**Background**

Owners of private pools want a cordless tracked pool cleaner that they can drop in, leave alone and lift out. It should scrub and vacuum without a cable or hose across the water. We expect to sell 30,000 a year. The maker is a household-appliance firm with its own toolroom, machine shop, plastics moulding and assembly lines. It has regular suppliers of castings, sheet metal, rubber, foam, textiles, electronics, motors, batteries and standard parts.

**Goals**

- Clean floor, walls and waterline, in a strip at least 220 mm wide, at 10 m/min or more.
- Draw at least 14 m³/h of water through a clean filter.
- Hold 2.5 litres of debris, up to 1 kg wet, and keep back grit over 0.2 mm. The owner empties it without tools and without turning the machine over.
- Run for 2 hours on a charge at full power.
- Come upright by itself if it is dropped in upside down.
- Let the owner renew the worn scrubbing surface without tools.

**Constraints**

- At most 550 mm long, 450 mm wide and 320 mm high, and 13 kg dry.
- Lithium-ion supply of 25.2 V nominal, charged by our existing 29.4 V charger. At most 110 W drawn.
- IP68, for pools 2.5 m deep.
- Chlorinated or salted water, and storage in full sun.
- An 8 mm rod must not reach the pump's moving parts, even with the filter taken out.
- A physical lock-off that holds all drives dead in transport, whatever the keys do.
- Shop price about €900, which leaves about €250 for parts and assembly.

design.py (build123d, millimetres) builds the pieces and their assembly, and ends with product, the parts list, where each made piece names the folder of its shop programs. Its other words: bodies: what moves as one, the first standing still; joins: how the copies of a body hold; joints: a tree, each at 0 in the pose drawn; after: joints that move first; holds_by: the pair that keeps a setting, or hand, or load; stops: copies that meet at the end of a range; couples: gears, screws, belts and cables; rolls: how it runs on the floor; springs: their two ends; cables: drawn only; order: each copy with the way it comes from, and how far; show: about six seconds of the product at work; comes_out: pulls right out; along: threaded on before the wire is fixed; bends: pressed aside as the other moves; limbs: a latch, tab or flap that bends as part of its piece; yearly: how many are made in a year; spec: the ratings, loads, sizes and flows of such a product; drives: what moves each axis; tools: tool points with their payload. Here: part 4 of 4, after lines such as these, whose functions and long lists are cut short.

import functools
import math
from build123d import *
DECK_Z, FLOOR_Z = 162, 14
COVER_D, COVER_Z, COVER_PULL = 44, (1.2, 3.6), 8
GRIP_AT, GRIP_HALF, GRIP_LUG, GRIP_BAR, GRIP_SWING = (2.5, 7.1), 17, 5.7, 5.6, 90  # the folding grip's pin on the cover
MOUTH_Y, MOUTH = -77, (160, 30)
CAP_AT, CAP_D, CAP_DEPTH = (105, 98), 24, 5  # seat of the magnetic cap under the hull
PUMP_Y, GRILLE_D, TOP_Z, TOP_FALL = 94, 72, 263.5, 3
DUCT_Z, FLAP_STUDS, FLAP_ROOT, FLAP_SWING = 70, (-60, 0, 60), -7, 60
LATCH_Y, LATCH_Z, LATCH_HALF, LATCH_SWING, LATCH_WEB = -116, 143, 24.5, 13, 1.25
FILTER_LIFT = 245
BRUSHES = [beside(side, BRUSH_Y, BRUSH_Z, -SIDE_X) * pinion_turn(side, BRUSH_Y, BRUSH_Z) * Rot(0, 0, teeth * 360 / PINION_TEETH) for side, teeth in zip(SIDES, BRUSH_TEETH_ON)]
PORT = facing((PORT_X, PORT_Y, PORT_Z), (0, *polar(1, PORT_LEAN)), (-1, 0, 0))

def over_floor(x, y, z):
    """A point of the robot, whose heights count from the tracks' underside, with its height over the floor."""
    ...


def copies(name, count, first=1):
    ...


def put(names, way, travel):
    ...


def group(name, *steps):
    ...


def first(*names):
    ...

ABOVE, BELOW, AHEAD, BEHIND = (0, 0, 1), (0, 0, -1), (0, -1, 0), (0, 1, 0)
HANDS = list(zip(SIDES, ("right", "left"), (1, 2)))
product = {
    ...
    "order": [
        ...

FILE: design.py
        *[step for side, hand, k in HANDS for out in [(side, 0, 0)] for step in (
            group(f"{hand} brush bearing", first(f"Brush shaft-{k}"), put(f"Brush clip-{k}", -BRUSHES[k - 1].x_axis.direction, 15), put(f"Brush bush-{k}", out, 25)),
            put(f"@{hand} brush bearing", out, 80), put(f"Drive bush-{k}", out, 50), put([f"Bush screw-{k}", f"Bush screw-{k + 2}"], out, 40),
            put([f"Pinion-{k}", f"Pinion-{k + 2}"], out, 60), put([f"Pinion screw-{k}", f"Pinion screw-{k + 2}"], out, 45),
            group(f"{hand} track", first(f"Track-{k}"), put(f"@wheel {2 * k - 1}", out, 45), put(f"@wheel {2 * k}", out, 45)), put(f"@{hand} track", out, 45),
            put(copies("Wheel retainer", 2, 2 * k - 1), out, 20), put(copies("Axle screw", 2, 2 * k - 1), out, 30), put(f"@cap {2 * k - 1}", out, 30), put(f"@cap {2 * k}", out, 30))],
        group("magnetic cap", first("Magnetic cap-1"), put("Cap magnet-1", ABOVE, 10)), put("@magnetic cap", BELOW, 20),
        group("cover", first("Charging cover-1"), put("Cover seal-1", -PORT.z_axis.direction, 10), put("Cover grip-1", PORT.z_axis.direction, 15), put("Grip pin-1", (1, 0, 0), 40)),
        put("@cover", PORT.z_axis.direction, 20),
        group("hood", first("Hood-1"), put("Ridge strip-1", ABOVE, 15),
              group("lid frame", first("Lid mesh-1"), put("Lid frame-1", ABOVE, 80)), put("@lid frame", BELOW, 80), put(copies("Hood screw", 4), BELOW, 40)),
        group("filter", first("Rear mesh-1", *copies("Side mesh", 2)), put("Basket-1", BELOW, 150),  # the frames are moulded over their meshes
              put("Inlet flap-1", ABOVE, 110), put(copies("Magnet", 2), ABOVE, 15),
              put("Latch spring-1", AHEAD, 25), put("Latch-1", AHEAD, 30), put("Latch pin-1", (1, 0, 0), 140),
              {"put": ["@hood"], "path": [[0, 2.7, 0], [0, 0, 30]]}, put("Hinge pin-1", (-1, 0, 0), 70), put("Hinge pin-2", (1, 0, 0), 70)),
        put("@filter", ABOVE, 160),
    ],
    "show": [
        {"move": {"cap": CAP_DEPTH}, "seconds": 0.2},
        {"move": {"roll": 400, "impeller": 2160, "inlet flap": FLAP_SWING}, "seconds": 2, "steady": True},
        {"move": {"roll": 0, "impeller": 4320}, "seconds": 2, "steady": True},
        {"move": {"filter": FILTER_LIFT, "inlet flap": 0}, "seconds": 1},
        {"move": {"latch": LATCH_SWING, "grip": GRIP_SWING}, "seconds": 0.3},
        {"move": {"hood": 110, "cover": COVER_PULL}, "seconds": 1},
    ],
    "spec": {"size": [395, 495, 265], "grams": 11400, "volts": 25.2, "watts": 110, "ip": 68,
             "flows": [{"of": "water", "bar": 0.05, "in": over_floor(0, MOUTH_Y, FLOOR_Z + 2), "out": over_floor(23, PUMP_Y, TOP_Z - 1), "open": {"inlet flap": FLAP_SWING}}]},
}
